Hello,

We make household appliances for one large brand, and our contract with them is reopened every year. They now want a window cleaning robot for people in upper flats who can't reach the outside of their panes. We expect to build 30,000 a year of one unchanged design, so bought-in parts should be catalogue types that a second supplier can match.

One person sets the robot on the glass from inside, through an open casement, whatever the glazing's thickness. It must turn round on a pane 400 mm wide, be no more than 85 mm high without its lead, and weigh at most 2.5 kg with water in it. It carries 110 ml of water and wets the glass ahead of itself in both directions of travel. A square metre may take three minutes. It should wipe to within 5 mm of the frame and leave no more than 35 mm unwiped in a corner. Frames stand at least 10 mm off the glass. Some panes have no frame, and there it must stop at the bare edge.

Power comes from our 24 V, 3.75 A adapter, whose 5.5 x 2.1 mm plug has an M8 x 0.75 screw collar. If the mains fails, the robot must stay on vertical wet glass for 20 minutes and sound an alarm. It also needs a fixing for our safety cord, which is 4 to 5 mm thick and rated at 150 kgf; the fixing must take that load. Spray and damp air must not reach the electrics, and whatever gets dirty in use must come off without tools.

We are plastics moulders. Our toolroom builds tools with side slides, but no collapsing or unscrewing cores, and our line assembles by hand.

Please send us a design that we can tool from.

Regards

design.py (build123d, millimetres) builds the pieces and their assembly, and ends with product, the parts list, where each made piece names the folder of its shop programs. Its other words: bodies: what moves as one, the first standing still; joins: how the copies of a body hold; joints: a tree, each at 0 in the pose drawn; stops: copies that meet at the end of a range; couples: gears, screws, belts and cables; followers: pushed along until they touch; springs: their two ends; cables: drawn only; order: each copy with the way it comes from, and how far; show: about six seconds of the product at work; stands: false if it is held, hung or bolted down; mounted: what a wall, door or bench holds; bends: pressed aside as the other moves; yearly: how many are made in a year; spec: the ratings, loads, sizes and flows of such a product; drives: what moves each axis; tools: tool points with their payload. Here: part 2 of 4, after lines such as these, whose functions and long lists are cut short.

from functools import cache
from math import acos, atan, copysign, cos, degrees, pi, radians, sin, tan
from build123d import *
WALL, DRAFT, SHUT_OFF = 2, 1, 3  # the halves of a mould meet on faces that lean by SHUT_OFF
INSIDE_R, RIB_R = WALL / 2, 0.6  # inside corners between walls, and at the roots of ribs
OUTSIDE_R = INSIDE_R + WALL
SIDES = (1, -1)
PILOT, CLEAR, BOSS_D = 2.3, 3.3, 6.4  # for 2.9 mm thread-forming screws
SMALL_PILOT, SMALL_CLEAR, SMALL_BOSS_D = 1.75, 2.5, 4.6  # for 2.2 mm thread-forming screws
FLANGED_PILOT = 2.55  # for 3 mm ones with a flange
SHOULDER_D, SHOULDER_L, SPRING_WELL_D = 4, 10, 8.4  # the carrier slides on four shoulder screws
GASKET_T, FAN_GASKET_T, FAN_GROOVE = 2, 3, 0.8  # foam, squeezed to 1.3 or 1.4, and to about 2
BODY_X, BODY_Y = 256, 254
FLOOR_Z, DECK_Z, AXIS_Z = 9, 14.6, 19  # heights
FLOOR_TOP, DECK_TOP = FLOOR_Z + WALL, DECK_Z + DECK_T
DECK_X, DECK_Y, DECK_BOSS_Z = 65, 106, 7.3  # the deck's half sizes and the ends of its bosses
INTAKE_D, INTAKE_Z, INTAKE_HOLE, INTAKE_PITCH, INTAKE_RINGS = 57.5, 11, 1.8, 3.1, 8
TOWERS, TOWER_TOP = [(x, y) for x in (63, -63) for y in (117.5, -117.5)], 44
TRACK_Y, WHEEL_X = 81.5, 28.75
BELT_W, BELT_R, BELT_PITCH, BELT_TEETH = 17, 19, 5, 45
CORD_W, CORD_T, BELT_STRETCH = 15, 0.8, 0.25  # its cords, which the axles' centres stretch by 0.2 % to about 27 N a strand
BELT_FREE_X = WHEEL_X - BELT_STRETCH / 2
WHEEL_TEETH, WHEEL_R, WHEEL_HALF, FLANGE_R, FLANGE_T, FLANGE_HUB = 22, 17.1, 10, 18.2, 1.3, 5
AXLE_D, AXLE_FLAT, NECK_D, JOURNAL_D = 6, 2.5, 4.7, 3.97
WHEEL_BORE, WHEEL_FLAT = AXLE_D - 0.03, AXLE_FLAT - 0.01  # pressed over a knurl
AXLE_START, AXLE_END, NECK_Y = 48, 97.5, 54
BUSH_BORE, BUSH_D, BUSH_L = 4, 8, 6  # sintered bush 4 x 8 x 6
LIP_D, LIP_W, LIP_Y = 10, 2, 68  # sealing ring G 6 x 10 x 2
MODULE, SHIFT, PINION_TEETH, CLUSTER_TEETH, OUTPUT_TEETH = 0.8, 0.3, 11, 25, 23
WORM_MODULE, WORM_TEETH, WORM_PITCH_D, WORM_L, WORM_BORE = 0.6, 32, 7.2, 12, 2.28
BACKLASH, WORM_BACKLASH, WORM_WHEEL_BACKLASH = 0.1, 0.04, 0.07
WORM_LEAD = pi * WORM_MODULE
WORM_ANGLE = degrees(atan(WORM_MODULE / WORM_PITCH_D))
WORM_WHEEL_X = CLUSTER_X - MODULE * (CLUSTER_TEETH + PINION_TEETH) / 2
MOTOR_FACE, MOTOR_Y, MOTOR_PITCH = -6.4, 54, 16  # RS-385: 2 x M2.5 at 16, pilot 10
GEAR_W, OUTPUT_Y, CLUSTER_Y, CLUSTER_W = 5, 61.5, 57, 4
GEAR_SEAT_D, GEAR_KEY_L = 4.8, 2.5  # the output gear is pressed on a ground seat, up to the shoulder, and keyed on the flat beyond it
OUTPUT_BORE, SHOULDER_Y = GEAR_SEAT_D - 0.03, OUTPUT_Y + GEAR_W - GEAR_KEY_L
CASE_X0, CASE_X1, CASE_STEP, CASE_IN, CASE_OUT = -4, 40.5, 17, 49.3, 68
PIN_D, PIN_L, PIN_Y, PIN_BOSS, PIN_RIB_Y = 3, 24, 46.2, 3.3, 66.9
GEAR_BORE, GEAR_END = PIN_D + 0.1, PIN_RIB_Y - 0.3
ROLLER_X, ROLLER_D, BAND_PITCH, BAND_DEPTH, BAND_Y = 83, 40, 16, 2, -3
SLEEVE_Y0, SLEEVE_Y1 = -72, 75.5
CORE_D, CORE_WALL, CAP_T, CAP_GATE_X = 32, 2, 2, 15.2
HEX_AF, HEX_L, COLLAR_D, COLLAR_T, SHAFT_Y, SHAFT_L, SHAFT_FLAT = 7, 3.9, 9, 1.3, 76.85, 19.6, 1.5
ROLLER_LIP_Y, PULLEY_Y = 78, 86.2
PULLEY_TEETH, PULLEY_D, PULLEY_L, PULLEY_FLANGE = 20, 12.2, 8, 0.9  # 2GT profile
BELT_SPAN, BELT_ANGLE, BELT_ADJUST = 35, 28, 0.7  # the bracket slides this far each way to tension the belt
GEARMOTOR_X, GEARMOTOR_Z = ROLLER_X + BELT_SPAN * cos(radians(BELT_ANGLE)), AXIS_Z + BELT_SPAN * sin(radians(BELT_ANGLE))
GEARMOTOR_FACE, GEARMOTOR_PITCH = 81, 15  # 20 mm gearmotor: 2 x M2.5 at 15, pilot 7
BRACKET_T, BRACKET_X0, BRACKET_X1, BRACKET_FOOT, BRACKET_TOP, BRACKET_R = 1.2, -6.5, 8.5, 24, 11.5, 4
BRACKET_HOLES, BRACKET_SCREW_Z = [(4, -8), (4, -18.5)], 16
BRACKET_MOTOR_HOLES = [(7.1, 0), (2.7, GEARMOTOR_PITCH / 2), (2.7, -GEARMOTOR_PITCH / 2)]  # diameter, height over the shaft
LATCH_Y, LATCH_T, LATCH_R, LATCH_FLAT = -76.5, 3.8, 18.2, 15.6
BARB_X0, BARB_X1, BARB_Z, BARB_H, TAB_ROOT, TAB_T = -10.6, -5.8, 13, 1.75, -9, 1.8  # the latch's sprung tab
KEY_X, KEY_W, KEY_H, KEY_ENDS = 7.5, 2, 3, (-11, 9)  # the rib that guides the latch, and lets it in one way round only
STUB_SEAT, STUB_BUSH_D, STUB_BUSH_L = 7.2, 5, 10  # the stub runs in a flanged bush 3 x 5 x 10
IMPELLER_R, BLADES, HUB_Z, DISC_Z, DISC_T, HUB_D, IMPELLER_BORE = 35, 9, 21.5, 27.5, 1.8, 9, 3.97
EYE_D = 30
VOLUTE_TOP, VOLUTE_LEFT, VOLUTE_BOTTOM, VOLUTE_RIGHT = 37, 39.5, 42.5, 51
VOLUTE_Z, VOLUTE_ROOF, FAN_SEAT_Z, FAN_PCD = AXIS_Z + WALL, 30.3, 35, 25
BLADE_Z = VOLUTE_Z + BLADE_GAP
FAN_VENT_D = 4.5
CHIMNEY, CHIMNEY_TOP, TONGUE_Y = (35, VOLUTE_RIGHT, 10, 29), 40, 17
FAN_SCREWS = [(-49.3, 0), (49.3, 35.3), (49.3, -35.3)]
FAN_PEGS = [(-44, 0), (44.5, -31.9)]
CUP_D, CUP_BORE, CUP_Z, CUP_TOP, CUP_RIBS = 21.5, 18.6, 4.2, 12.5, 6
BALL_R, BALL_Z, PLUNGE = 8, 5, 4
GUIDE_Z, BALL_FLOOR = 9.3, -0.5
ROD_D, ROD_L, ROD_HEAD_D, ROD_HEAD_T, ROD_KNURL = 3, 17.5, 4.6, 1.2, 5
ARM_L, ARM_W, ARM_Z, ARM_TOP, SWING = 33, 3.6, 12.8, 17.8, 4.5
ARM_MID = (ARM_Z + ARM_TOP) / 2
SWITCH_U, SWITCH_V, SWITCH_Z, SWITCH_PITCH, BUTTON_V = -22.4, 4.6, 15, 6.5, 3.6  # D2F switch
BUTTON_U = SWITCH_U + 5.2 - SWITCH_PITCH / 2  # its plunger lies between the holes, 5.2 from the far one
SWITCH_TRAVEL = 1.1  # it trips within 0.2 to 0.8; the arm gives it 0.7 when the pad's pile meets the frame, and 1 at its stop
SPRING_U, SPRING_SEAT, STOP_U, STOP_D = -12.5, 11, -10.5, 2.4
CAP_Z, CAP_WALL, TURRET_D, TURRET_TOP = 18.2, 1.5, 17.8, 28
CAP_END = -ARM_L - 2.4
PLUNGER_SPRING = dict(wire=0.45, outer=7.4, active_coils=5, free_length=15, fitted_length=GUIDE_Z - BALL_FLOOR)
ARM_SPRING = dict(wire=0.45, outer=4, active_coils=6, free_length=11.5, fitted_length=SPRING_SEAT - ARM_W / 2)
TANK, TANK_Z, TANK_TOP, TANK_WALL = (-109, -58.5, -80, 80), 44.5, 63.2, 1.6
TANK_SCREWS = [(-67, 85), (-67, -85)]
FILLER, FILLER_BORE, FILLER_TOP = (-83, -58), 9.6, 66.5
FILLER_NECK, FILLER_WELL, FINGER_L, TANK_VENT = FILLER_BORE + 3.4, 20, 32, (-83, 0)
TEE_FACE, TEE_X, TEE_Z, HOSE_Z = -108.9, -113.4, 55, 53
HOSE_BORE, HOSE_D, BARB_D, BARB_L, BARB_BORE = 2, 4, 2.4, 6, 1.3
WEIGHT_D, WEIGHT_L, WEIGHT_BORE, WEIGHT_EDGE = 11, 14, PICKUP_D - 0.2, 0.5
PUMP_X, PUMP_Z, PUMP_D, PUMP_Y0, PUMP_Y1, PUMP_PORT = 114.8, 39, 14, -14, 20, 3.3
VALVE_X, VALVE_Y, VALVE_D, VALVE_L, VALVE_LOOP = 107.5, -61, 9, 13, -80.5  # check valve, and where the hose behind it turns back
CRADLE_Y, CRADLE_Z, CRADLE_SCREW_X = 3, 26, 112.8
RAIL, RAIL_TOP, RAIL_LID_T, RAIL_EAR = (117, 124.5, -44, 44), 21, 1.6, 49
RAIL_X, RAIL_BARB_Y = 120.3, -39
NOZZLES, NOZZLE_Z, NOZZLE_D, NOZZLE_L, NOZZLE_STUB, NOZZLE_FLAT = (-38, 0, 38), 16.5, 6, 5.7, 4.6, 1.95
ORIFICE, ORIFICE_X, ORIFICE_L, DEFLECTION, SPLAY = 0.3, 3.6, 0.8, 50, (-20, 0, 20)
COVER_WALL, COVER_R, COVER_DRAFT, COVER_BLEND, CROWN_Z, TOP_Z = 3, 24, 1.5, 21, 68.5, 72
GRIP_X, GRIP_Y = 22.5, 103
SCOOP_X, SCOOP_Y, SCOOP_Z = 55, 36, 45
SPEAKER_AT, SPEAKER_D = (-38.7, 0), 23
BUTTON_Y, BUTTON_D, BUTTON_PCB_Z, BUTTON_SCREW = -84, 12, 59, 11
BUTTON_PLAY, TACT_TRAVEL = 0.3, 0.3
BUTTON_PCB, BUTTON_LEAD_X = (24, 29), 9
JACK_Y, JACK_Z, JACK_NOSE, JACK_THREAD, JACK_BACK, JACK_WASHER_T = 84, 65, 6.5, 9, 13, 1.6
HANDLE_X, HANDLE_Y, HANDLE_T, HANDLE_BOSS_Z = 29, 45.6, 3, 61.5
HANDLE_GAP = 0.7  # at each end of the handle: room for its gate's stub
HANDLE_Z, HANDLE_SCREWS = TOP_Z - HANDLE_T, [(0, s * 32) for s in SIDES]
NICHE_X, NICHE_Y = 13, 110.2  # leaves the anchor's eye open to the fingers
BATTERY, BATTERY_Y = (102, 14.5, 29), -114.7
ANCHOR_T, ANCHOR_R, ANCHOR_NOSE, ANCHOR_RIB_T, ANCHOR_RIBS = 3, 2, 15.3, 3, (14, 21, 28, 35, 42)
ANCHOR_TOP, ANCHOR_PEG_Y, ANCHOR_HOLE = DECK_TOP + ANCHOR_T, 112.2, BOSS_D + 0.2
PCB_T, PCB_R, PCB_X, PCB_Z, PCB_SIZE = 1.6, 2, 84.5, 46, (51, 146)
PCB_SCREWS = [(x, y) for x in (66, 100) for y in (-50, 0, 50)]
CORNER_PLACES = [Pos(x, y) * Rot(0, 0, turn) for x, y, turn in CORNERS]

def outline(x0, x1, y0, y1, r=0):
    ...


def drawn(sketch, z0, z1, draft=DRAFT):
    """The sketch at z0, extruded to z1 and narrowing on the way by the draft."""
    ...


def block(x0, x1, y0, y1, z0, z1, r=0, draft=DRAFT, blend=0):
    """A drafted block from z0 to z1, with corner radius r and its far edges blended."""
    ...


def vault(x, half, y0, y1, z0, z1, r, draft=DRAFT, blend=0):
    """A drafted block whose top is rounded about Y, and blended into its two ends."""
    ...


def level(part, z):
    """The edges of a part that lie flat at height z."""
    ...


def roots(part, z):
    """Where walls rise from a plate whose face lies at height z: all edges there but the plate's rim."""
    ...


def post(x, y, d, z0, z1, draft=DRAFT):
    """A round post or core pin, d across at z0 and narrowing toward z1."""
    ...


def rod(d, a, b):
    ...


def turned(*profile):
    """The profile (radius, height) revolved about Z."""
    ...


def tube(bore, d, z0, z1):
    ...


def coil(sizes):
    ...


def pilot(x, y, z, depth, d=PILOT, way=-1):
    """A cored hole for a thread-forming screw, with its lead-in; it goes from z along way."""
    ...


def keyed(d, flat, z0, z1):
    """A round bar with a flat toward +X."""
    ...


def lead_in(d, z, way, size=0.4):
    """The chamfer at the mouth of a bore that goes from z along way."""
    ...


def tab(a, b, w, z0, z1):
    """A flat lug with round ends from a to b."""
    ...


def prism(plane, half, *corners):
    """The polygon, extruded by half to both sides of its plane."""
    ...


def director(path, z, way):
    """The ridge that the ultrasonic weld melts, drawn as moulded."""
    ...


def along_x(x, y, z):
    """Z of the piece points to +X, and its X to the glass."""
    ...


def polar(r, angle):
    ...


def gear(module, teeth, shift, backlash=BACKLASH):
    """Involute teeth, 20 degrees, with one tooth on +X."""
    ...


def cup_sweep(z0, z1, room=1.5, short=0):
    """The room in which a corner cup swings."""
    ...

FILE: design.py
def belt_stations():
    """A place for each tooth on the wheels' rims, with X pointing outward."""
    r, span = BELT_PITCH * WHEEL_TEETH / 2 / pi, 2 * BELT_FREE_X
    length, places = 2 * (pi * r + span), []
    for k in range(BELT_TEETH):
        run = (k * length / BELT_TEETH + pi * r / 2) % length
        side, run = divmod(run, pi * r + span)
        turn = degrees(min(run, pi * r) / r) - 90
        places.append(Rot(0, 0, 180 * side) * Pos(BELT_FREE_X - max(run - pi * r, 0), 0) * Rot(0, 0, turn) * Pos(WHEEL_R, 0))
    return places


@cache
def make_track_cord():
    """The layer of tension cords on the belt's pitch line; it lies on the mould's core, and the rubber flows through its weave into the teeth."""
    with BuildPart() as p:
        with BuildSketch():
            SlotCenterToCenter(2 * BELT_FREE_X, 2 * (WHEEL_R + CORD_T))
            SlotCenterToCenter(2 * BELT_FREE_X, 2 * WHEEL_R, mode=Mode.SUBTRACT)
        extrude(amount=CORD_W / 2, both=True)
    return p.part


@cache
def make_track_belt():
    """Vulcanised over its cords, and drawn at its free length."""
    with BuildPart() as p:
        with BuildSketch():
            SlotCenterToCenter(2 * BELT_FREE_X, 2 * BELT_R)
            SlotCenterToCenter(2 * BELT_FREE_X, 2 * WHEEL_R, mode=Mode.SUBTRACT)
            with Locations(*belt_stations()):
                Polygon((-1.2, -0.85), (-0.3, -1.25), (0.2, -1.25), (0.2, 1.25), (-0.3, 1.25), (-1.2, 0.85), align=None)
                with Locations((BELT_R - WHEEL_R, 0)):
                    Polygon((0.3, -0.6), (0.3, 0.6), (-0.5, 0.3), (-0.5, -0.3), align=None, mode=Mode.SUBTRACT)
        extrude(amount=BELT_W / 2, both=True)
        add(make_track_cord(), mode=Mode.SUBTRACT)
    return p.part


def flange():
    return turned((0, 0), (FLANGE_R - 0.4, 0), (FLANGE_R, 0.4), (FLANGE_R, FLANGE_T - 0.2), (WHEEL_R, FLANGE_T), (0, FLANGE_T))


def wheel_bore(length):
    return [keyed(WHEEL_BORE, WHEEL_FLAT, 0, length), lead_in(AXLE_D, 0, 1, 0.3), lead_in(AXLE_D, length, -1, 0.3)]


@cache
def make_track_wheel():
    """T5 wheel with its inner flange."""
    top, hub = 2 * WHEEL_HALF - FLANGE_T, 2 * WHEEL_HALF - FLANGE_HUB
    with BuildSketch() as groove:
        Polygon((WHEEL_R + 0.5, -1.8), (WHEEL_R + 0.5, 1.8), (WHEEL_R - 1.5, 1.05), (WHEEL_R - 1.5, -1.05), align=None)
    with BuildPart() as p:
        add(post(0, 0, 2 * WHEEL_R, FLANGE_T, top, 0.5))
        with PolarLocations(0, WHEEL_TEETH):
            add(drawn(groove.sketch, top, FLANGE_T, 0.5), mode=Mode.SUBTRACT)
        add(flange())
        add(post(0, 0, 2 * WHEEL_R - 6.4, top, 1.8), mode=Mode.SUBTRACT)
        add(post(0, 0, AXLE_D + 4.6, 1.8, hub))
        fillet(level(p.part, 1.8), INSIDE_R)
        with PolarLocations(0, 6, start_angle=30):
            add(block(4, WHEEL_R - 2.6, -0.7, 0.7, 1.8, hub - 1, draft=0.5))
        add(wheel_bore(hub), mode=Mode.SUBTRACT)
    return p.part


@cache
def make_wheel_flange():
    """The outer flange, pressed on after the belt."""
    with BuildPart() as p:
        add([flange(), post(0, 0, AXLE_D + 4, FLANGE_T, FLANGE_HUB)])
        add(wheel_bore(FLANGE_HUB), mode=Mode.SUBTRACT)
    return p.part


def axle_steps(start):
    """Diameter and end of each step of an axle, measured from its inner end."""
    wheel = [(AXLE_D, TRACK_Y + WHEEL_HALF), (JOURNAL_D, AXLE_END)]
    inner = [(JOURNAL_D, NECK_Y), (NECK_D, OUTPUT_Y), (GEAR_SEAT_D, SHOULDER_Y)] if start == AXLE_START else [(JOURNAL_D, TRACK_Y - WHEEL_HALF)]
    return [(d, end - start) for d, end in inner + wheel]


def axle_flats(start):
    wheel = (TRACK_Y - WHEEL_HALF - start, TRACK_Y + WHEEL_HALF - start)
    return [(SHOULDER_Y - start, SHOULDER_Y + GEAR_KEY_L + 0.3 - start), wheel] if start == AXLE_START else [wheel]


def axle(start):
    steps = axle_steps(start)
    with BuildPart() as p:
        add([post(0, 0, d, z0, z1, 0) for (d, z1), z0 in zip(steps, [0] + [z for _, z in steps])])
        rims = p.edges().filter_by(GeomType.CIRCLE)
        chamfer(rims.group_by(Axis.Z)[0] + rims.group_by(Axis.Z)[-1] + rims.filter_by(lambda e: abs(e.radius - AXLE_D / 2) < 0.01), 0.3)
        add([block(AXLE_FLAT, AXLE_D, -AXLE_D, AXLE_D, z0, z1, draft=0) for z0, z1 in axle_flats(start)], mode=Mode.SUBTRACT)
    return p.part


IDLER_START = 2 * TRACK_Y - AXLE_END


@cache
def make_drive_axle():
    return axle(AXLE_START)


@cache
def make_idler_axle():
    return axle(IDLER_START)


def output_bore(z0, z1, stock=0):
    """Keyed with play for the quench, then round for the press fit; stock is left on the round part for grinding."""
    with BuildPart() as p:
        add([keyed(AXLE_D + 0.2, AXLE_FLAT + 0.1, z0, GEAR_KEY_L), post(0, 0, OUTPUT_BORE - 2 * stock, GEAR_KEY_L, z1, 0)])
    return p.part


@cache
def make_output_gear():
    with BuildPart() as p:
        extrude(gear(MODULE, OUTPUT_TEETH, -SHIFT), GEAR_W, dir=(0, 0, 1))
        add(output_bore(0, GEAR_W), mode=Mode.SUBTRACT)
    return p.part


CLUSTER_L, PINION_L, WORM_WHEEL_END = GEAR_END - CLUSTER_Y, GEAR_END - MOTOR_Y + GEAR_W / 2, CASE_IN + 0.4 - MOTOR_Y


@cache
def make_cluster_gear():
    with BuildPart() as p:
        extrude(gear(MODULE, CLUSTER_TEETH, -SHIFT), CLUSTER_W, dir=(0, 0, 1))
        extrude(gear(MODULE, PINION_TEETH, SHIFT), CLUSTER_L, dir=(0, 0, 1))
        add(post(0, 0, GEAR_BORE, 0, CLUSTER_L, 0), mode=Mode.SUBTRACT)
    return p.part


@cache
def make_worm_pinion():
    """The first pinion, on whose teeth the worm wheel is pressed; 59 MPa at the current limit is a quarter of what it bears."""
    with BuildPart() as p:
        extrude(gear(MODULE, PINION_TEETH, SHIFT), PINION_L, dir=(0, 0, 1))
        add(post(0, 0, GEAR_BORE, 0, PINION_L, 0), mode=Mode.SUBTRACT)
    return p.part


def pinion_socket():
    with BuildPart() as p:
        extrude(gear(MODULE, PINION_TEETH, SHIFT, BACKLASH + 0.06).moved(Pos(0, 0, -GEAR_W / 2)), GEAR_W, dir=(0, 0, 1))
        add([lead_in(MODULE * (PINION_TEETH - 1.5), GEAR_W / 2, -1, 0.6), post(0, 0, GEAR_BORE + 0.3, WORM_WHEEL_END, 0, 0)])
    return p.part


@cache
def make_worm_wheel():
    """Helical wheel for the worm; Z = 0 is the worm's plane."""
    twist = degrees(GEAR_W * tan(radians(WORM_ANGLE)) / (WORM_MODULE * WORM_TEETH / 2))
    with BuildPart() as p:
        add(Solid.extrude_linear_with_rotation(gear(WORM_MODULE, WORM_TEETH, 0, WORM_WHEEL_BACKLASH).moved(Pos(0, 0, -GEAR_W / 2) * Rot(0, 0, -twist / 2)), (0, 0, -GEAR_W / 2), (0, 0, GEAR_W), twist))
        add(post(0, 0, 14, -GEAR_W / 2, WORM_WHEEL_END))
        add(pinion_socket(), mode=Mode.SUBTRACT)
    return p.part


WORM_TIP, WORM_ROOT = WORM_PITCH_D / 2 + WORM_MODULE, WORM_PITCH_D / 2 - 1.25 * WORM_MODULE
WORM_GAP = WORM_LEAD / 2 + WORM_BACKLASH - 2.5 * WORM_MODULE * tan(radians(20))  # width of the groove's floor


@cache
def make_worm():
    over = WORM_TIP + 0.15
    wide = WORM_GAP / 2 + (over - WORM_ROOT) * tan(radians(20))
    with BuildPart() as groove:
        with BuildLine() as turn:
            Helix(WORM_LEAD, WORM_LEAD, WORM_PITCH_D / 2)
        with BuildSketch(Plane.XZ):
            Polygon((WORM_ROOT, -WORM_GAP / 2), (over, -wide), (over, wide), (WORM_ROOT, WORM_GAP / 2), align=None)
        sweep(path=turn.line, is_frenet=True)
    with BuildPart() as p:
        add(post(0, 0, 2 * WORM_TIP, 0, WORM_L, 0).rotate(Axis.Z, 90))
        for k in range(-1, int(WORM_L / WORM_LEAD) + 2):
            add(groove.part.moved(Pos(0, 0, k * WORM_LEAD)), mode=Mode.SUBTRACT)
        add([post(0, 0, WORM_BORE, 0, WORM_L, 0), lead_in(WORM_BORE, 0, 1, 0.3)], mode=Mode.SUBTRACT)
    return p.part


# ---------------------------------------------------------------- rollers

IDLE_CAP_Y = SLEEVE_Y0 + 0.3
CORE_L = SLEEVE_Y1 - IDLE_CAP_Y - 2 * CAP_T


@cache
def make_roller_sleeve():
    """Microfibre pile, wound in a left-hand spiral."""
    length = SLEEVE_Y1 - SLEEVE_Y0
    steps = round(4 * length / BAND_PITCH)
    with BuildPart() as p:
        for z in (length * k / steps for k in range(steps + 1)):
            with BuildSketch(Plane.XY.offset(z)):
                with Locations(polar(BAND_DEPTH / 2, 90 + 360 * (BAND_Y - SLEEVE_Y0 - z) / BAND_PITCH)):
                    Circle((ROLLER_D - BAND_DEPTH) / 2)
        loft()
        add(post(0, 0, CORE_D, -1, length + 1, 0), mode=Mode.SUBTRACT)
    return p.part


@cache
def make_roller_core():
    with BuildPart() as p:
        with BuildSketch():
            Circle(CORE_D / 2)
            Circle(CORE_D / 2 - CORE_WALL, mode=Mode.SUBTRACT)
        extrude(amount=CORE_L)
    return p.part


def roller_cap(hub_d, hub_l):
    r = CORE_D / 2 - CORE_WALL - 0.03
    with BuildPart() as p:
        add(turned((0, 0), (CORE_D / 2 - 0.1, 0), (CORE_D / 2 - 0.1, CAP_T), (r, CAP_T), (r - 0.08, 8.5), (r - 0.5, 9), (r - 1.7, 9), (r - 1.85, CAP_T), (0, CAP_T)))
        add(post(0, 0, hub_d, CAP_T, hub_l))
        fillet(level(p.part, CAP_T).sort_by(SortBy.RADIUS)[:2], INSIDE_R)
        with PolarLocations(0, 4, start_angle=45):
            add(block(hub_d / 2 - 1, r - 1, -0.6, 0.6, CAP_T, 7, draft=0.5))
        # a flat on the rim keeps the gate's stub off the sleeve
        add(block(CAP_GATE_X, CORE_D, -CORE_D / 2, CORE_D / 2, 0, CAP_T, draft=0), mode=Mode.SUBTRACT)
    return p.part


@cache
def make_drive_cap():
    with BuildSketch() as socket:
        RegularPolygon((HEX_AF + 0.3) / 2, 6, major_radius=False)
    with BuildPart() as p:
        add(roller_cap(12, 7.5))
        add([drawn(socket.sketch, 0, HEX_L + 1, 0.5), lead_in(HEX_AF + 0.3, 0, 1, 0.8)], mode=Mode.SUBTRACT)
    return p.part


@cache
def make_idle_cap():
    with BuildPart() as p:
        add(roller_cap(7, STUB_SEAT + 1.6))
        add([post(0, 0, ROD_D - 0.04, 0, STUB_SEAT, 0), lead_in(ROD_D, 0, 1)], mode=Mode.SUBTRACT)
    return p.part


@cache
def make_roller_latch():
    """Fork that holds the idle end's bush in its seat; Y points to the glass, Z to the roller."""
    slot, barb = STUB_BUSH_D + 0.1, AXIS_Z - BARB_Z
    with BuildPart() as p:
        add(post(0, 0, 2 * LATCH_R, 0, LATCH_T))
        add([block(-20, 20, LATCH_FLAT, 20, LATCH_T, 0, draft=1), block(-slot / 2 - 0.06, slot / 2 + 0.06, -20, 0, LATCH_T, 0), post(0, 0, slot + 0.12, LATCH_T, 0),
             block(3, 4, LATCH_FLAT - 0.6, 20, LATCH_T, 0)], mode=Mode.SUBTRACT)
        # the tab between two slits, thinned so that a fingernail can bend it toward the roller
        add([block(x - 0.6, x + 0.6, TAB_ROOT - 1, 20, LATCH_T, 0, 0.4) for x in (BARB_X0 - 1, BARB_X1 + 0.9)], mode=Mode.SUBTRACT)
        add(block(BARB_X0 - 1, BARB_X1 + 0.9, TAB_ROOT, 20, LATCH_T, TAB_T, draft=0), mode=Mode.SUBTRACT)
        with BuildSketch(Plane.YZ.offset(BARB_X0)):
            Polygon((barb, 0), (barb, -BARB_H), (barb - 0.5, -BARB_H), (barb - 3.8, 0), align=None)
        extrude(amount=BARB_X1 - BARB_X0, dir=(1, 0, 0))
        # the lip on the tab's tip, under which the nail draws the latch out, and the guide rib with its lead-in
        add(block(BARB_X0 + 1.4, BARB_X1, LATCH_FLAT - 1.2, LATCH_FLAT - 0.1, 0, -1.5))
        first, last = KEY_ENDS
        add(prism(Plane.YZ.offset(KEY_X), KEY_W / 2, (first, 0), (first + 1.2, -KEY_H), (last - 0.2, -KEY_H), (last, 0)))
    return p.part


@cache
def make_roller_shaft():
    """Z = 0 is the collar's outer face."""
    r = JOURNAL_D / 2
    with BuildPart() as p:
        add(turned((0, -COLLAR_T), (COLLAR_D / 2, -COLLAR_T), (COLLAR_D / 2, 0), (r + 0.2, 0), (r, 0.2), (r, SHAFT_L - 0.3), (r - 0.3, SHAFT_L), (0, SHAFT_L)))
        with BuildSketch(Plane.XY.offset(-COLLAR_T)):
            RegularPolygon(HEX_AF / 2, 6, major_radius=False)
        extrude(amount=-HEX_L)
        add(block(SHAFT_FLAT, 3, -3, 3, PULLEY_Y - SHAFT_Y, SHAFT_L, draft=0), mode=Mode.SUBTRACT)
    return p.part


@cache
def make_pulley():
    with BuildPart() as p:
        with BuildSketch(Plane.XY.offset(PULLEY_FLANGE)):
            Circle(PULLEY_D / 2)
            with PolarLocations(PULLEY_D / 2 - 0.15, PULLEY_TEETH):
                Circle(0.6, mode=Mode.SUBTRACT)
        extrude(amount=PULLEY_L - PULLEY_FLANGE)
        add(post(0, 0, PULLEY_D + 2.6, 0, PULLEY_FLANGE, 0))
        add([keyed(JOURNAL_D - 0.04, SHAFT_FLAT - 0.02, 0, PULLEY_L), lead_in(JOURNAL_D, 0, 1, 0.3), lead_in(JOURNAL_D, PULLEY_L, -1, 0.3)], mode=Mode.SUBTRACT)
    return p.part


BRACKET_RISE = GEARMOTOR_Z - AXIS_Z

@cache
def make_motor_bracket():
    """The origin lies under the gearmotor's face."""
    t = BRACKET_T
    with BuildPart() as p:
        with BuildSketch(Plane.YZ.offset(BRACKET_X0)) as side:
            Polygon((-BRACKET_FOOT, 0), (t, 0), (t, BRACKET_RISE + BRACKET_TOP), (0, BRACKET_RISE + BRACKET_TOP), (0, t), (-BRACKET_FOOT, t), align=None)
            fillet(side.vertices().filter_by(lambda v: abs(v.X) + abs(v.Y - t) < 0.01), t)
            fillet(side.vertices().filter_by(lambda v: abs(v.X - t) + abs(v.Y) < 0.01), 2 * t)
        extrude(amount=BRACKET_X1 - BRACKET_X0, dir=(1, 0, 0))
        fillet(p.edges().filter_by(Axis.Y).group_by(Axis.Z)[-1] + p.edges().filter_by(Axis.Z).group_by(Axis.Y)[0], BRACKET_R)
        add([post(*at, PILOT, 0, t, 0) for at in BRACKET_HOLES]
            + [rod(d, (0, 0, BRACKET_RISE + dz), (0, t, BRACKET_RISE + dz)) for d, dz in BRACKET_MOTOR_HOLES], mode=Mode.SUBTRACT)
    return p.part


# ---------------------------------------------------------------- fan


def spiral(more):
    """The volute's spiral of quarter circles and its outlet past the tongue, grown by more."""
    top, left, bottom, right = (size + more for size in (VOLUTE_TOP, VOLUTE_LEFT, VOLUTE_BOTTOM, VOLUTE_RIGHT))
    side, end = CHIMNEY[0] - more, CHIMNEY[3] + more
    c = (top - left) / 2
    cx = c + bottom - left
    cy = right - cx - bottom
    with BuildSketch() as s:
        with BuildLine():
            RadiusArc((c + top - c, c), (c, top), -(top - c))
            RadiusArc((c, top), (-left, c), -(top - c))
            RadiusArc((-left, c), (cx, -bottom), -(c + bottom))
            RadiusArc((cx, -bottom), (right, cy), -(right - cx))
            Line((right, cy), (top, c))
        make_face()
        Polygon((0, 0), (top, c), (right, cy), (right, end), (side, end), (side, TONGUE_Y), (0, TONGUE_Y), align=None)
        fillet(s.vertices().filter_by(lambda v: v.X > side - 0.01 and v.Y > end - 0.01), 3 + more)
        if not more:
            fillet(s.vertices().filter_by(lambda v: abs(v.Y - TONGUE_Y) < 0.01), RIB_R)
    return s.sketch


def volute(more, z0, z1, draft=DRAFT, blend=0):
    with BuildPart() as p:
        add(drawn(spiral(more), z0, z1, draft))
        if blend:
            fillet(level(p.part, z1), blend)
    return p.part


def chimney(more, z0, z1):
    x0, x1, y0, y1 = CHIMNEY
    return block(x0 - more, x1 + more, y0 - more, y1 + more, z0, z1, 3 + more)


def fan_lugs(z0):
    return [tab(at, (0.6 * at[0], 0.6 * at[1]), 7.6, z0, z0 + WALL) for at in FAN_SCREWS]


@cache
def make_fan_housing():
    """The back of the impeller draws dry air through the motor and the four vents in its seat, which cools it."""
    with BuildPart() as p:
        add([volute(WALL, VOLUTE_Z, VOLUTE_ROOF + WALL, blend=OUTSIDE_R), post(0, 0, FAN_PCD + 11.5, VOLUTE_ROOF, FAN_SEAT_Z)])
        fillet(roots(p.part, VOLUTE_ROOF + WALL), INSIDE_R)
        add([chimney(WALL, VOLUTE_Z, CHIMNEY_TOP), *fan_lugs(VOLUTE_Z)])
        add([volute(0, VOLUTE_Z, VOLUTE_ROOF, blend=INSIDE_R), chimney(0, VOLUTE_Z, CHIMNEY_TOP), post(0, 0, FAN_PCD + 7.5, VOLUTE_Z, FAN_SEAT_Z - WALL)], mode=Mode.SUBTRACT)
        fillet(level(p.part, FAN_SEAT_Z - WALL).filter_by(lambda e: (e @ 0).X < CHIMNEY[0] - WALL), RIB_R)
        add([post(0, 0, 12.2, FAN_SEAT_Z - WALL, FAN_SEAT_Z, 0), *[post(*polar(FAN_PCD / 2, 45 * k), FAN_VENT_D if k % 2 else CLEAR, FAN_SEAT_Z - WALL, FAN_SEAT_Z, 0) for k in range(8)],
             *[post(*at, CLEAR, VOLUTE_Z, VOLUTE_Z + WALL, 0) for at in FAN_SCREWS], *[post(*at, 2.2, VOLUTE_Z, VOLUTE_Z + WALL, 0) for at in FAN_PEGS]], mode=Mode.SUBTRACT)
    return p.part


@cache
def make_inlet_plate():
    with BuildPart() as p:
        add([volute(WALL, AXIS_Z, VOLUTE_Z, 0), *fan_lugs(AXIS_Z), *[post(*at, 2, VOLUTE_Z, VOLUTE_Z + 1.8, 3) for at in FAN_PEGS]])
        r = INTAKE_D / 2 - WALL - 0.25
        add(turned((r - 1.4, AXIS_Z), (r - 1.3, AXIS_Z - 2.8), (r - 0.4, AXIS_Z - 2.8), (r, AXIS_Z - 2.2), (r, AXIS_Z)))
        add([post(0, 0, EYE_D, AXIS_Z, VOLUTE_Z, 0), lead_in(EYE_D, AXIS_Z, 1, 1), *[post(*at, CLEAR, AXIS_Z, VOLUTE_Z, 0) for at in FAN_SCREWS]], mode=Mode.SUBTRACT)
    return p.part


@cache
def make_fan_gasket():
    with BuildPart() as p:
        with BuildSketch():
            Circle(INTAKE_D / 2 + 4)
            Circle(INTAKE_D / 2 - 1, mode=Mode.SUBTRACT)
        extrude(amount=FAN_GASKET_T)
    return p.part


@cache
def make_exhaust_gasket():
    x0, x1, y0, y1 = CHIMNEY
    with BuildPart() as p:
        with BuildSketch():
            add(outline(x0 - 2.8, x1 + 2.8, y0 - 2.8, y1 + 2.8, 5.8))
            add(outline(x0 + 0.4, x1 - 0.4, y0 + 0.4, y1 - 0.4, 2.6), mode=Mode.SUBTRACT)
        extrude(amount=FAN_GASKET_T)
    return p.part


@cache
def make_impeller():
    """Backward-curved blades under a disc; it turns anticlockwise about Z."""
    with BuildSketch() as blade:
        with BuildLine(mode=Mode.PRIVATE) as line:
            ThreePointArc(polar(EYE_D / 2 - 1, 0), polar(24, -36), polar(IMPELLER_R - 1.8, -62))
        SlotArc(line.wire(), 2)
    with BuildPart() as p:
        add(post(0, 0, 2 * IMPELLER_R, DISC_Z, DISC_Z + DISC_T, 2))
        add(turned((0, DISC_Z), (0, HUB_Z), (HUB_D / 2 - 1, HUB_Z), (HUB_D / 2, DISC_Z - 1.5), (HUB_D / 2 + 2, DISC_Z)))
        with PolarLocations(0, BLADES):
            add(drawn(blade.sketch, DISC_Z, BLADE_Z, 3))
        fillet([e for w in p.faces().filter_by(Plane.XY).filter_by_position(Axis.Z, DISC_Z - 0.1, DISC_Z + 0.1)[0].inner_wires() for e in w.edges()], 0.5)
        add([post(0, 0, IMPELLER_BORE, HUB_Z, DISC_Z + DISC_T, 0), lead_in(IMPELLER_BORE, DISC_Z + DISC_T, -1, 0.3)], mode=Mode.SUBTRACT)
    return p.part


# ---------------------------------------------------------------- corner units


@cache
def make_corner_cup():
    """The guide wheel that meets the window frame."""
    web = CUP_TOP - WALL
    with BuildPart() as p:
        add(post(0, 0, CUP_D, CUP_Z, CUP_TOP))
        fillet(p.edges().filter_by(GeomType.CIRCLE).sort_by(Axis.Z)[-1], 1)
        add(post(0, 0, CUP_BORE, CUP_Z, web), mode=Mode.SUBTRACT)
        with PolarLocations(0, CUP_RIBS):
            add(block(CUP_BORE / 2 - 0.9, CUP_BORE / 2 + 0.5, -0.55, 0.55, web, CUP_Z + 0.8))
        add([post(0, 0, 6.6, web, CUP_TOP, 0), lead_in(6.6, web, 1, 0.3)], mode=Mode.SUBTRACT)
    return p.part


@cache
def make_corner_ball():
    top = GUIDE_Z - PLUNGE
    with BuildPart() as p:
        with BuildSketch(Plane.XZ):
            with BuildLine():
                RadiusArc((0, BALL_Z - BALL_R), (BALL_R, BALL_Z), -BALL_R)
                Polyline((BALL_R, BALL_Z), (BALL_R, top), (BALL_R - 1.5, top))
                RadiusArc((BALL_R - 1.5, top), (4, BALL_FLOOR), 8)
                Polyline((4, BALL_FLOOR), (2.9, BALL_FLOOR), (2.8, top), (ROD_D / 2 + 0.3, top), (ROD_D / 2 - 0.03, top - 0.4), (ROD_D / 2 - 0.03, ARM_TOP - ROD_L), (0, ARM_TOP - ROD_L), (0, BALL_Z - BALL_R))
            make_face()
        revolve(axis=Axis.Z)
    return p.part


def rod_profile():
    """A headed pin with a knurled tip; Z = 0 is the underside of the head."""
    r, head = ROD_D / 2, ROD_HEAD_D / 2
    return [(0, -ROD_L), (r - 0.3, -ROD_L), (r, 0.4 - ROD_L), (r, -0.2), (r + 0.2, 0), (head, 0), (head, ROD_HEAD_T - 0.3), (head - 0.3, ROD_HEAD_T), (0, ROD_HEAD_T)]


@cache
def make_plunger_rod():
    """Carries a corner ball, with its head under the drop sensor; the same pin is a roller's stub and keeps its bush captive."""
    with BuildPart() as p:
        add(turned(*rod_profile()))
    return p.part


@cache
def make_plunger_guide():
    """Axle of the cup and guide of the rod."""
    bore = ROD_D / 2 + 0.1
    with BuildPart() as p:
        add(turned((bore + 0.3, GUIDE_Z), (4.5, GUIDE_Z), (4.5, GUIDE_Z + 1), (3.2, GUIDE_Z + 1), (3.2, ARM_Z), (2.8, ARM_Z), (2.8, ARM_TOP - 0.4), (2.5, ARM_TOP),
                   (bore + 0.3, ARM_TOP), (bore, ARM_TOP - 0.3), (bore, GUIDE_Z + 0.3)))
    return p.part


@cache
def make_corner_arm():
    with BuildPart() as p:
        for z in (ARM_Z, ARM_TOP):
            add([post(0, 0, 8.8, ARM_MID, z), post(-ARM_L, 0, 7.6, ARM_MID, z, 8), block(-ARM_L, 0, -ARM_W / 2, ARM_W / 2, ARM_MID, z, draft=0),
                 block(BUTTON_U - 1, BUTTON_U + 1, -BUTTON_V, BUTTON_V, ARM_MID, z, 0.6, 0)])
        add([rod(2.9, (SPRING_U, -ARM_W / 2 - 2, ARM_MID), (SPRING_U, ARM_W / 2 + 2, ARM_MID)), post(STOP_U, 0, STOP_D, ARM_TOP, CAP_Z + CAP_WALL - 0.2, 0)])
        add([post(0, 0, 5.56, ARM_Z, ARM_TOP, 0), lead_in(5.56, ARM_Z, 1, 0.3), post(-ARM_L, 0, SMALL_BOSS_D + 0.2, ARM_Z, ARM_TOP, 0), lead_in(SMALL_BOSS_D + 0.2, ARM_Z, 1, 0.3)], mode=Mode.SUBTRACT)
    return p.part


@cache
def make_corner_cap():
    """Holds arm, switches and springs down; its curved slot stops the arm before a switch is crushed."""
    top, reach, play = CAP_Z + CAP_WALL, ARM_L + STOP_U, 0.2
    stop = SWING - degrees(play / reach)
    edge = [(-3, 7), (-5.2, 7.4), (-10.2, 12.8), (-17, 12.8), (-27.5, 12), (-29, 7.2), (CAP_END, 0.8)]  # the tail keeps clear of the roller belt
    with BuildPart() as p:
        with BuildSketch(Plane.XY.offset(CAP_Z)):
            Polygon(*edge, *[(u, -v) for u, v in edge[::-1]], align=None)
            with Locations((-ARM_L, 0)):
                with BuildLine(mode=Mode.PRIVATE) as arc:
                    CenterArc((0, 0), reach, -stop, 2 * stop)
                SlotArc(arc.wire(), STOP_D + 2 * play, mode=Mode.SUBTRACT)
                Circle(SMALL_CLEAR / 2, mode=Mode.SUBTRACT)
            with Locations(*[(SWITCH_U + k * SWITCH_PITCH / 2, s * (SWITCH_V + 5)) for k in SIDES for s in SIDES]):
                Circle(1.05, mode=Mode.SUBTRACT)
        extrude(amount=CAP_WALL, dir=(0, 0, 1))
        add([post(0, 0, TURRET_D, CAP_Z, TURRET_TOP), post(0, 0, TURRET_D, CAP_Z, CUP_TOP + 0.6)])
        fillet(p.edges().filter_by(GeomType.CIRCLE).sort_by(Axis.Z)[-1], 2)
        add([post(0, 0, TURRET_D - 2.8, CUP_TOP, TURRET_TOP - CAP_WALL, 0.7), block(-12, -3, -12, 12, CUP_TOP, CAP_Z), post(-5, 0, 2.2, TURRET_TOP - 3, TURRET_TOP, 0)], mode=Mode.SUBTRACT)
    return p.part


@cache
def make_plunger_spring():
    return coil(PLUNGER_SPRING)


@cache
def make_arm_spring():
    return coil(ARM_SPRING)


# ---------------------------------------------------------------- water


def tank_body(inset, z0, z1, blend=0, draft=DRAFT):
    x0, x1, y0, y1 = TANK
    return block(x0 + inset, x1 - inset, y0 + inset, y1 - inset, z0, z1, 6 - inset, draft, blend)


def tank_hole(out=0):
    return rod(HOSE_D + 0.06, (TANK[0] + 3, 0, TEE_Z), (TANK[0] - out, 0, TEE_Z))


@cache
def make_tank():
    """Holds 112 ml, and breathes through a membrane. The weight of the pickup pulls 0.085 N, over twice what buckles its thin hose from end to end."""
    z = TANK_Z + TANK_WALL
    with BuildPart() as p:
        add([tank_body(0, z, TANK_TOP, 2.6), post(*FILLER, FILLER_NECK, TANK_TOP, FILLER_TOP)])
        add([tank_body(TANK_WALL, z, TANK_TOP - TANK_WALL, 1), post(*FILLER, FILLER_BORE + 0.2, TANK_TOP - TANK_WALL, FILLER_TOP), tank_hole(),
             post(*TANK_VENT, 2, TANK_TOP - TANK_WALL, TANK_TOP, 0)], mode=Mode.SUBTRACT)
    return p.part


@cache
def make_tank_base():
    z, mid = TANK_Z + TANK_WALL, TANK_WALL / 2
    with BuildPart() as p:
        add([tank_body(0, TANK_Z, z, draft=0), *[tab(at, (at[0], 0.85 * at[1]), 9, TANK_Z, z) for at in TANK_SCREWS], tank_body(TANK_WALL + 0.1, z, z + 1.2, draft=5)])
        add([tank_body(TANK_WALL + 1.3, z + 1.2, z), *[post(*at, CLEAR, TANK_Z, z, 0) for at in TANK_SCREWS]], mode=Mode.SUBTRACT)
        x0, x1, y0, y1 = TANK
        add(director(outline(x0 + mid, x1 - mid, y0 + mid, y1 - mid, 6 - mid), z, 1))
    return p.part


@cache
def make_filler_gasket():
    """Keeps what is spilt in the filler's well out of the robot."""
    with BuildPart() as p:
        with BuildSketch():
            Circle(FILLER_WELL / 2 + 0.5)
            Circle(FILLER_NECK / 2, mode=Mode.SUBTRACT)
        extrude(amount=GASKET_T)
    return p.part


PLUG_TAB_W, PLUG_TAB = 9, [(5, 0.8), (8, 0.8), (12, 3.4), (20, 3.4), (20, 5), (11.4, 5), (7, 2), (5, 2)]


@cache
def make_tank_plug():
    """It is peeled out by its tab, which stands over the finger recess."""
    r = FILLER_BORE / 2 + 0.35
    with BuildPart() as p:
        add(turned((0, 2), (8, 2), (8.5, 1.5), (8.5, 0), (r, 0), (r, -4), (r - 0.8, -5), (r - 1.8, -5), (r - 2, 0), (0, 0)))
        add(prism(Plane.YZ, PLUG_TAB_W / 2, *PLUG_TAB))
        fillet(p.edges().filter_by(Axis.Z).group_by(Axis.Y)[-1], 4)
    return p.part


@cache
def make_pickup_weight():
    with BuildPart() as p:
        with BuildSketch():
            Circle(WEIGHT_D / 2)
            Circle(WEIGHT_BORE / 2, mode=Mode.SUBTRACT)
        extrude(amount=WEIGHT_L)
        chamfer(p.edges().filter_by(GeomType.CIRCLE).filter_by(lambda e: e.radius > WEIGHT_BORE / 2 + 0.1), WEIGHT_EDGE)
        add(lead_in(WEIGHT_BORE, WEIGHT_L, -1, 0.3), mode=Mode.SUBTRACT)
    return p.part


def rail_channel(inset, z0, z1, draft=DRAFT):
    x0, x1, y0, y1 = RAIL
    return block(x0 + 1.5 + inset, x1 - 2.4 - inset, y0 + 1.5 + inset, y1 - 1.5 - inset, z0, z1, 0.8, draft)


def nozzle_holes(out=0):
    """The flat in each seat aims its nozzle's fan."""
    return [along_x(RAIL[1], y, NOZZLE_Z) * Rot(0, 0, turn) * keyed(NOZZLE_STUB, NOZZLE_FLAT, -3.5, out) for y, turn in zip(NOZZLES, SPLAY)]


@cache
def make_spray_rail():
    with BuildPart() as p:
        add(block(*RAIL, RAIL_TOP, FLOOR_TOP + 1, 2))
        add([rail_channel(0, RAIL_TOP, FLOOR_TOP + 2.5), *nozzle_holes()], mode=Mode.SUBTRACT)
    return p.part


@cache
def make_rail_lid():
    top = RAIL_TOP + RAIL_LID_T
    with BuildPart() as p:
        add([block(*RAIL, RAIL_TOP, top, 2, 0), tab((RAIL_X, -RAIL_EAR), (RAIL_X, RAIL_EAR), 6.6, RAIL_TOP, top), rail_channel(0.1, RAIL_TOP, RAIL_TOP - 0.8, 5),
             post(RAIL_X, RAIL_BARB_Y, BARB_D + 0.5, top, top + BARB_L, 0.5)])
        add([post(RAIL_X, RAIL_BARB_Y, BARB_BORE - 0.25, RAIL_TOP - 0.8, top + BARB_L, 0.5), *[post(RAIL_X, s * RAIL_EAR, CLEAR, RAIL_TOP, top, 0) for s in SIDES]], mode=Mode.SUBTRACT)
        x0, x1, y0, y1 = RAIL
        add(director(outline(x0 + 0.75, x1 - 1.6, y0 + 0.75, y1 - 0.75, 1.5), RAIL_TOP, -1))
    return p.part


def nozzle_bore(out=0):
    return along_x(0, 0, 0) * post(0, 0, 1.8 + 2 * out * tan(radians(DRAFT)), -2.6 - out, ORIFICE_X - ORIFICE_L)


def nozzle_notch():
    """Opens toward the glass; its slanted roof is the deflector."""
    top, lip = 0.6, -1.3
    end = ORIFICE_X + (top - lip) / tan(radians(DEFLECTION))
    return prism(Plane.XZ, NOZZLE_D, (ORIFICE_X, top), (end, lip), (NOZZLE_L + 1, lip), (NOZZLE_L + 1, -4), (ORIFICE_X - 0.1, -4))


def nozzle_blank():
    """X points out of the robot, Z away from the glass."""
    r, head = NOZZLE_STUB / 2 - 0.03, NOZZLE_D / 2
    with BuildPart() as p:
        add(along_x(0, 0, 0) * turned((0, -2.6), (r - 0.3, -2.6), (r, -2.2), (r, 0), (head, 0), (head, NOZZLE_L - 0.7), (head - 0.6, NOZZLE_L - 0.1), (0, NOZZLE_L)))
        add([block(-2.6, 0, -3, 3, 0.03 - NOZZLE_FLAT, -3, draft=0), nozzle_bore(), nozzle_notch()], mode=Mode.SUBTRACT)
    return p.part


@cache
def make_nozzle():
    with BuildPart() as p:
        add(nozzle_blank())
        add(rod(ORIFICE, (0, 0, 0), (ORIFICE_X + 0.1, 0, 0)), mode=Mode.SUBTRACT)
    return p.part


@cache
def make_pump_cradle():
    """Drawn along the pump's axis Z, with Y toward the glass; its jaws close over the pump."""
    r, foot, half = PUMP_D / 2, PUMP_Z - CRADLE_Z, 9
    with BuildPart() as p:
        with BuildSketch():
            Circle(r + 1.6)
            add(outline(-r - 0.5, r - 1, 0, foot, 1))
            Circle(r - 0.2, mode=Mode.SUBTRACT)
            add([outline(-r + 1.8, r - 1.8, -r - 3, 0), outline(CRADLE_SCREW_X - PUMP_X - 3.2, CRADLE_SCREW_X - PUMP_X + 3.2, 0, foot - 2.5)], mode=Mode.SUBTRACT)
        extrude(amount=half, both=True)
        add(rod(CLEAR, (CRADLE_SCREW_X - PUMP_X, r, 0), (CRADLE_SCREW_X - PUMP_X, foot, 0)), mode=Mode.SUBTRACT)
    return p.part


# ---------------------------------------------------------------- cover


@cache
def skin(depth):
    """The crown with its ridge, the handle's seat, the finger scoops and the anchor's niche, or the surface that lies depth below them, with its corners rounded."""
    x, y, seat = BODY_X / 2 - depth, BODY_Y / 2 - depth, HANDLE_Y + HANDLE_GAP + depth
    scoops = [block(s * (GRIP_X - depth - 0.4), s * (SCOOP_X + depth), -SCOOP_Y - depth, SCOOP_Y + depth, TOP_Z + 1, SCOOP_Z - depth, 9 + depth, 3, 1.5 + depth / 2) for s in SIDES]
    with BuildPart() as ridge:
        add(block(depth - GRIP_X - 2, GRIP_X + 2 - depth, depth - GRIP_Y, GRIP_Y - depth, 60, TOP_Z - depth, 22 - depth, 8, 4.5 - depth))
        add([block(-HANDLE_X, HANDLE_X, -seat, seat, TOP_Z + 1, 60 if depth else HANDLE_Z), *scoops], mode=Mode.SUBTRACT)
    with BuildPart() as p:
        add(block(-x, x, -y, y, FLOOR_TOP, CROWN_Z - depth, COVER_R - depth, COVER_DRAFT, COVER_BLEND - depth))
        add([*scoops, block(-NICHE_X - depth, NICHE_X + depth, NICHE_Y - depth, BODY_Y, TOP_Z, FLOOR_TOP - 1, 5 + depth, COVER_DRAFT)], mode=Mode.SUBTRACT)
        if depth:
            fillet(p.edges(Select.NEW) - level(p.part, FLOOR_TOP), depth / 2)
        add(ridge.part)
    return p.part


def skirt_notches():
    """Openings for the corner units, the nozzles and the anchor plate."""
    z = FLOOR_TOP - 1
    across = lambda s, y, half, top, r: vault(y, half, s * (BODY_X / 2 - COVER_WALL - 1.5), s * (BODY_X / 2 + 2), z, top, r, SHUT_OFF).rotate(Axis.Z, -90)
    return ([place * cut for place in CORNER_PLACES for cut in (post(0, 0, TURRET_D + 2.4, z, TURRET_TOP + 0.4, SHUT_OFF), cup_sweep(z, CUP_TOP + 0.6))]
            + [across(s, y, NOZZLE_D / 2 + 0.6, NOZZLE_Z + NOZZLE_D / 2 + 0.3, 3) for s in SIDES for y in NOZZLES]
            + [block(-ANCHOR_NOSE - 0.9, ANCHOR_NOSE + 0.9, DECK_Y, BODY_Y / 2 + 2, z, ANCHOR_TOP + 0.3, draft=SHUT_OFF)])


def filler_well(more, z0, z1, draft):
    """The filler's well, drawn out into a finger recess."""
    (x, y), r = FILLER, FILLER_WELL / 2 + more
    return block(x - r, x + r, y - r, y + FINGER_L + more, z0, z1, r - 0.1, draft)


def cover_wells():
    return [post(0, JACK_Y, 17, TOP_Z + 1, JACK_Z, 3), filler_well(0, TOP_Z, FILLER_TOP, 3), *[post(*at, BOSS_D + 0.4, HANDLE_Z, HANDLE_BOSS_Z) for at in HANDLE_SCREWS]]


@cache
def make_cover():
    ceiling, under = TOP_Z - COVER_WALL, SCOOP_Z - COVER_WALL
    button_screws = [(0, BUTTON_Y + s * BUTTON_SCREW) for s in SIDES]
    with BuildPart() as inside:
        # bosses over the towers with their webs, and ribs over the battery
        for x, y in TOWERS:
            add([post(x, y, BOSS_D + 0.8, 63, TOWER_TOP), block(x - 1, x + 1, y, 1.1 * y, 63, TOWER_TOP)])
        add([block(x - 0.9, x + 0.9, BATTERY_Y + 4, BATTERY_Y - 14, 65, FLOOR_TOP + 1.3 + BATTERY[2], draft=0.5) for x in (-30, 30)])
        add([post(*at, SMALL_BOSS_D + 0.6, ceiling + 1, BUTTON_PCB_Z + PCB_T) for at in button_screws])
        add([post(0, JACK_Y, 21, ceiling + 1, JACK_Z - WALL), filler_well(WALL, 68, FILLER_TOP - WALL, DRAFT), tube(SPEAKER_D + 0.3, SPEAKER_D + 3, under - 2, under + 1).moved(Pos(*SPEAKER_AT))])
        add([post(*at, BOSS_D + 4, HANDLE_Z - 1, HANDLE_BOSS_Z) for at in HANDLE_SCREWS])
    with BuildPart() as room:
        add(skin(COVER_WALL))
        add(inside.part, mode=Mode.SUBTRACT)
    with BuildPart() as p:
        add(skin(0))
        add(room.part, mode=Mode.SUBTRACT)
        add(skirt_notches(), mode=Mode.SUBTRACT)
        add(cover_wells(), mode=Mode.SUBTRACT)
        add([post(0, JACK_Y, 8.2, JACK_Z - 3, JACK_Z, 0), post(*FILLER, FILLER_NECK + 1, FILLER_TOP - 3, FILLER_TOP, 0), post(0, BUTTON_Y, BUTTON_D + 0.5, ceiling, TOP_Z, 0),
             *[pilot(*at, TOWER_TOP, 9.5, way=1) for at in TOWERS], *[pilot(*at, BUTTON_PCB_Z + PCB_T, 7.5, SMALL_PILOT, 1) for at in button_screws]], mode=Mode.SUBTRACT)
        # exhaust slots in one scoop, sound holes in the other
        with BuildSketch(Plane.XY.offset(under)):
            with Locations(((CHIMNEY[0] + CHIMNEY[1]) / 2 - 0.3, (CHIMNEY[2] + CHIMNEY[3]) / 2)):
                with GridLocations(1, 3.8, 1, 5):
                    SlotOverall(13.5, 2.4)
            with Locations(SPEAKER_AT):
                Circle(0.9)
                for ring in (1, 2):
                    with PolarLocations(4 * ring, 6 * ring):
                        Circle(0.9)
        extrude(amount=COVER_WALL, mode=Mode.SUBTRACT)
    return p.part


@cache
def make_handle():
    """Overhangs both scoops, so that the fingertips hook under it, well above the exhaust slots."""
    with BuildPart() as p:
        add(block(-HANDLE_X, HANDLE_X, -HANDLE_Y, HANDLE_Y, HANDLE_Z, TOP_Z, 5, DRAFT, 1.5))
        add([block(s * (HANDLE_X - 2.3), s * (HANDLE_X - 0.3), 10 - SCOOP_Y, SCOOP_Y - 10, HANDLE_Z, HANDLE_Z - 1.5, 0.9, DRAFT, 0.6) for s in SIDES])
        add([post(*at, BOSS_D, HANDLE_Z, HANDLE_BOSS_Z + 0.1) for at in HANDLE_SCREWS])
        add([pilot(*at, HANDLE_BOSS_Z + 0.1, 8.6, FLANGED_PILOT, 1) for at in HANDLE_SCREWS], mode=Mode.SUBTRACT)
    return p.part


TACT_Z = BUTTON_PCB_Z + PCB_T


@cache
def make_button():
    """Clear, so that the two lamps shine through it."""
    r, ceiling = BUTTON_D / 2, TOP_Z - COVER_WALL
    foot = TACT_Z + 5 + BUTTON_PLAY
    with BuildPart() as p:
        add(turned((0, foot), (1.3, foot), (1.45, TOP_Z - 1.7), (r - 1.5, TOP_Z - 1.7), (r - 1.4, ceiling - 1.2), (r + 1.5, ceiling - 1.2), (r + 1.5, ceiling),
                   (r, ceiling), (r - 0.05, TOP_Z - 0.5), (r - 0.5, TOP_Z - 0.1), (0, TOP_Z - 0.1)))
    return p.part


BUTTON_HOLES = [(0, s * BUTTON_SCREW) for s in SIDES]
PCB_HOLES = [(x - PCB_X, y) for x, y in PCB_SCREWS]


def board(size, holes, d):
    with BuildPart() as p:
        with BuildSketch():
            RectangleRounded(*size, PCB_R)
            with Locations(*holes):
                Circle(d / 2, mode=Mode.SUBTRACT)
        extrude(amount=PCB_T)
    return p.part


@cache
def make_main_board():
    return board(PCB_SIZE, PCB_HOLES, 3.2)


@cache
def make_button_board():
    return board(BUTTON_PCB, BUTTON_HOLES, 2.7)


# ---------------------------------------------------------------- bought parts


def bought(adds, cuts=()):
    with BuildPart() as p:
        add(adds)
        if cuts:
            add(list(cuts), mode=Mode.SUBTRACT)
    return p.part


def pan_screw(d, length, head_d, head_h, point):
    """A pan head with a cross recess; point is the length of a tapping screw's tip."""
    r, tip = d / 2, 0.1 * d if point else 0.38 * d
    shape = turned((0, -length), (tip, -length), (r, (point or 0.12 * d) - length), (r, 0), (head_d / 2, 0), (head_d / 2, 0.55 * head_h), (0.32 * head_d, head_h), (0, head_h))
    return bought(shape, [block(-a * d, a * d, -b * d, b * d, head_h, 0.3 * head_h, draft=4) for a, b in ((0.48, 0.12), (0.12, 0.48))])


@cache
def make_screw():
    return pan_screw(2.9, 9.5, 5.5, 2.4, 2.3)


@cache
def make_long_screw():
    return pan_screw(2.9, 13, 5.5, 2.4, 2.3)


@cache
def make_flanged_screw():
    return bought([pan_screw(3, 8, 5.6, 2.6, 1.2), post(0, 0, 8, 0, 0.7, 0)])


@cache
def make_small_screw():
    return pan_screw(2.2, 6.5, 4.2, 1.8, 1.8)


@cache
def make_motor_screw():
    return pan_screw(2.5, 5, 5, 2.1, 0)


@cache
def make_fan_screw():
    return pan_screw(3, 6, 5.6, 2.4, 0)


def hexagon(af, z0, z1):
    with BuildPart() as p:
        with BuildSketch(Plane.XY.offset(z0)):
            RegularPolygon(af / 2, 6, major_radius=False)
        extrude(amount=z1 - z0)
    return p.part


@cache
def make_carrier_screw():
    r, end = SHOULDER_D / 2, -SHOULDER_L - 4
    return bought(turned((0, end), (1.15, end), (1.5, end + 0.35), (1.5, -SHOULDER_L), (r, -SHOULDER_L), (r, 0), (3, 0), (3, 2.7), (2.7, 3), (0, 3)), [hexagon(2, 1.3, 3)])


@cache
def make_insert():
    return tube(3, 4, -4, 0)


def dowel(d, length):
    return turned((0, 0), (0.4 * d, 0), (d / 2, 0.1 * d), (d / 2, length - 0.1 * d), (0.4 * d, length), (0, length))


@cache
def make_gear_pin():
    return dowel(PIN_D, PIN_L)


@cache
def make_bush():
    return tube(BUSH_BORE + 0.02, BUSH_D, 0, BUSH_L)


@cache
def make_stub_bush():
    return bought([tube(ROD_D + 0.05, STUB_BUSH_D, 0, STUB_BUSH_L), tube(ROD_D + 0.05, 8, STUB_BUSH_L - 0.9, STUB_BUSH_L)])


@cache
def make_push_on_clip():
    r = JOURNAL_D / 2 - 0.03
    return turned((r, 1.1), (3.6, 0), (5.75, 0), (5.75, 0.2), (3.7, 0.2), (r, 1.35))


def lip_seal(shaft, d):
    return turned((shaft / 2 - 0.1, 0.2), (shaft / 2 + 0.5, 0), (d / 2, 0), (d / 2, LIP_W), (shaft / 2 + 0.6, LIP_W), (shaft / 2 - 0.1, 0.7))


@cache
def make_axle_seal():
    return lip_seal(AXLE_D, LIP_D)


@cache
def make_shaft_seal():
    return lip_seal(BUSH_BORE, BUSH_D)


def terminals(z, spread):
    return [block(x - 0.25, x + 0.25, -1, 1, z, z - 3, draft=0) for x in (spread, -spread)]


def tapped(d, pitch, holes, depth):
    return [{"male": False, "d": d, "pitch": pitch, "from": [x, y, 0], "to": [x, y, -depth]} for x, y in holes]


def motor(parts, shaft_d, screw_d, holes):
    """A motor's case: the face is at Z = 0, the shaft points to +Z."""
    return bought(parts, [post(0, 0, shaft_d + 0.06, -16, 5, 0), *[post(*at, screw_d, -5, 0, 0) for at in holes]])


TRACK_MOTOR_HOLES = [(s * MOTOR_PITCH / 2, 0) for s in SIDES]
GEARMOTOR_HOLES = [(s * GEARMOTOR_PITCH / 2, 0) for s in SIDES]
FAN_MOTOR_HOLES = [polar(FAN_PCD / 2, 90 * k) for k in range(4)]
WORM_X = WORM_WHEEL_X - WORM_L / 2


@cache
def make_track_motor():
    can = turned((0, -40), (5, -40), (5, -38), (13.85, -38), (13.85, -1), (12.85, 0), (5, 0), (5, 2.4), (0, 2.4))
    return motor([can, *terminals(-38, 9)], 2.3, 2.5, TRACK_MOTOR_HOLES)


@cache
def make_track_motor_shaft():
    return post(0, 0, 2.3, -15.8, 20, 0)


@cache
def make_roller_motor():
    with BuildPart() as can:
        with BuildSketch(Plane.XY.offset(-21)):
            Circle(10)
            Rectangle(21, 15.4, mode=Mode.INTERSECT)
        extrude(amount=-27)
    return motor([post(0, 0, 20, -21, 0, 0), post(0, 0, 7, 0, 2, 0), can.part, *terminals(-48, 6)], JOURNAL_D, 2.5, GEARMOTOR_HOLES)


@cache
def make_roller_motor_shaft():
    return bought([post(0, 0, JOURNAL_D, -15.8, PULLEY_Y - GEARMOTOR_FACE, 0), keyed(JOURNAL_D, SHAFT_FLAT, 0, 15.5)])


@cache
def make_fan_motor():
    can = turned((0, -26), (6, -26), (6, -24), (17, -24), (18, -23), (18, -1), (17, 0), (6, 0), (6, 1.8), (0, 1.8))
    vents = [post(*polar(FAN_PCD / 2, 90 * k + 45), FAN_VENT_D, z, z + 2, 0) for k in range(4) for z in (-24, -2)]
    return bought(motor([can, block(-4, 4, 17, 20, -23, -19, draft=0)], 4, 3, FAN_MOTOR_HOLES), vents)


@cache
def make_fan_motor_shaft():
    return post(0, 0, 4, -15.8, FAN_SEAT_Z - HUB_Z, 0)


@cache
def make_roller_belt():
    with BuildPart() as p:
        with BuildSketch():
            SlotCenterToCenter(BELT_SPAN, PULLEY_D + 1.5)
            SlotCenterToCenter(BELT_SPAN, PULLEY_D, mode=Mode.SUBTRACT)
        extrude(amount=3, both=True)
    return p.part


@cache
def make_microswitch():
    """Lies on its side; the button faces -Y."""
    x = BUTTON_U - SWITCH_U
    return bought([block(-6.4, 6.4, 0, 6.5, -2.9, 2.9, draft=0), *[block(k * 5.08 - 0.45, k * 5.08 + 0.45, 6.5, 9.5, -0.2, 0.2, draft=0) for k in (-1, 0, 1)]],
                  [block(x - 0.65, x + 0.65, 0, 2.4, -1.5, 1.5, draft=0), *[post(k * SWITCH_PITCH / 2, 5, 2.05, -3, 3, 0) for k in SIDES]])


@cache
def make_microswitch_button():
    x = BUTTON_U - SWITCH_U
    return block(x - 0.6, x + 0.6, BUTTON_V - SWITCH_V, 2.4 - SWITCH_TRAVEL, -1.45, 1.45, 0.4, 0)


@cache
def make_drop_sensor():
    return bought([block(-3.6, 3.4, -2.5, 2.5, -0.8, 0, draft=0), block(-1.4, 1.4, -1.7, 1.7, -2.3, -0.8, draft=0)])


@cache
def make_pump():
    """The head faces +Z; the inlet is on +Y, the outlet on -Y."""
    length = PUMP_Y1 - PUMP_Y0
    return bought([turned((0, -length), (PUMP_D / 2 - 0.6, -length), (PUMP_D / 2, 0.6 - length), (PUMP_D / 2, 0), (0, 0)), *terminals(-length, 4), *[post(0, s * PUMP_PORT, BARB_D, 0, BARB_L, 0) for s in SIDES]],
                  [*[post(0, s * PUMP_PORT, BARB_BORE, -5, BARB_L, 0) for s in SIDES], post(0, 0, 10, -6, -3, 0)])


@cache
def make_check_valve():
    """Drawn open; the water flows toward +Z."""
    bore, barb, body, half = BARB_BORE / 2, BARB_D / 2, VALVE_D / 2, VALVE_L / 2
    end = half + BARB_L
    return turned((bore, -end), (barb, -end), (barb, -half), (body, -half), (body, half), (barb, half), (barb, end), (bore, end))
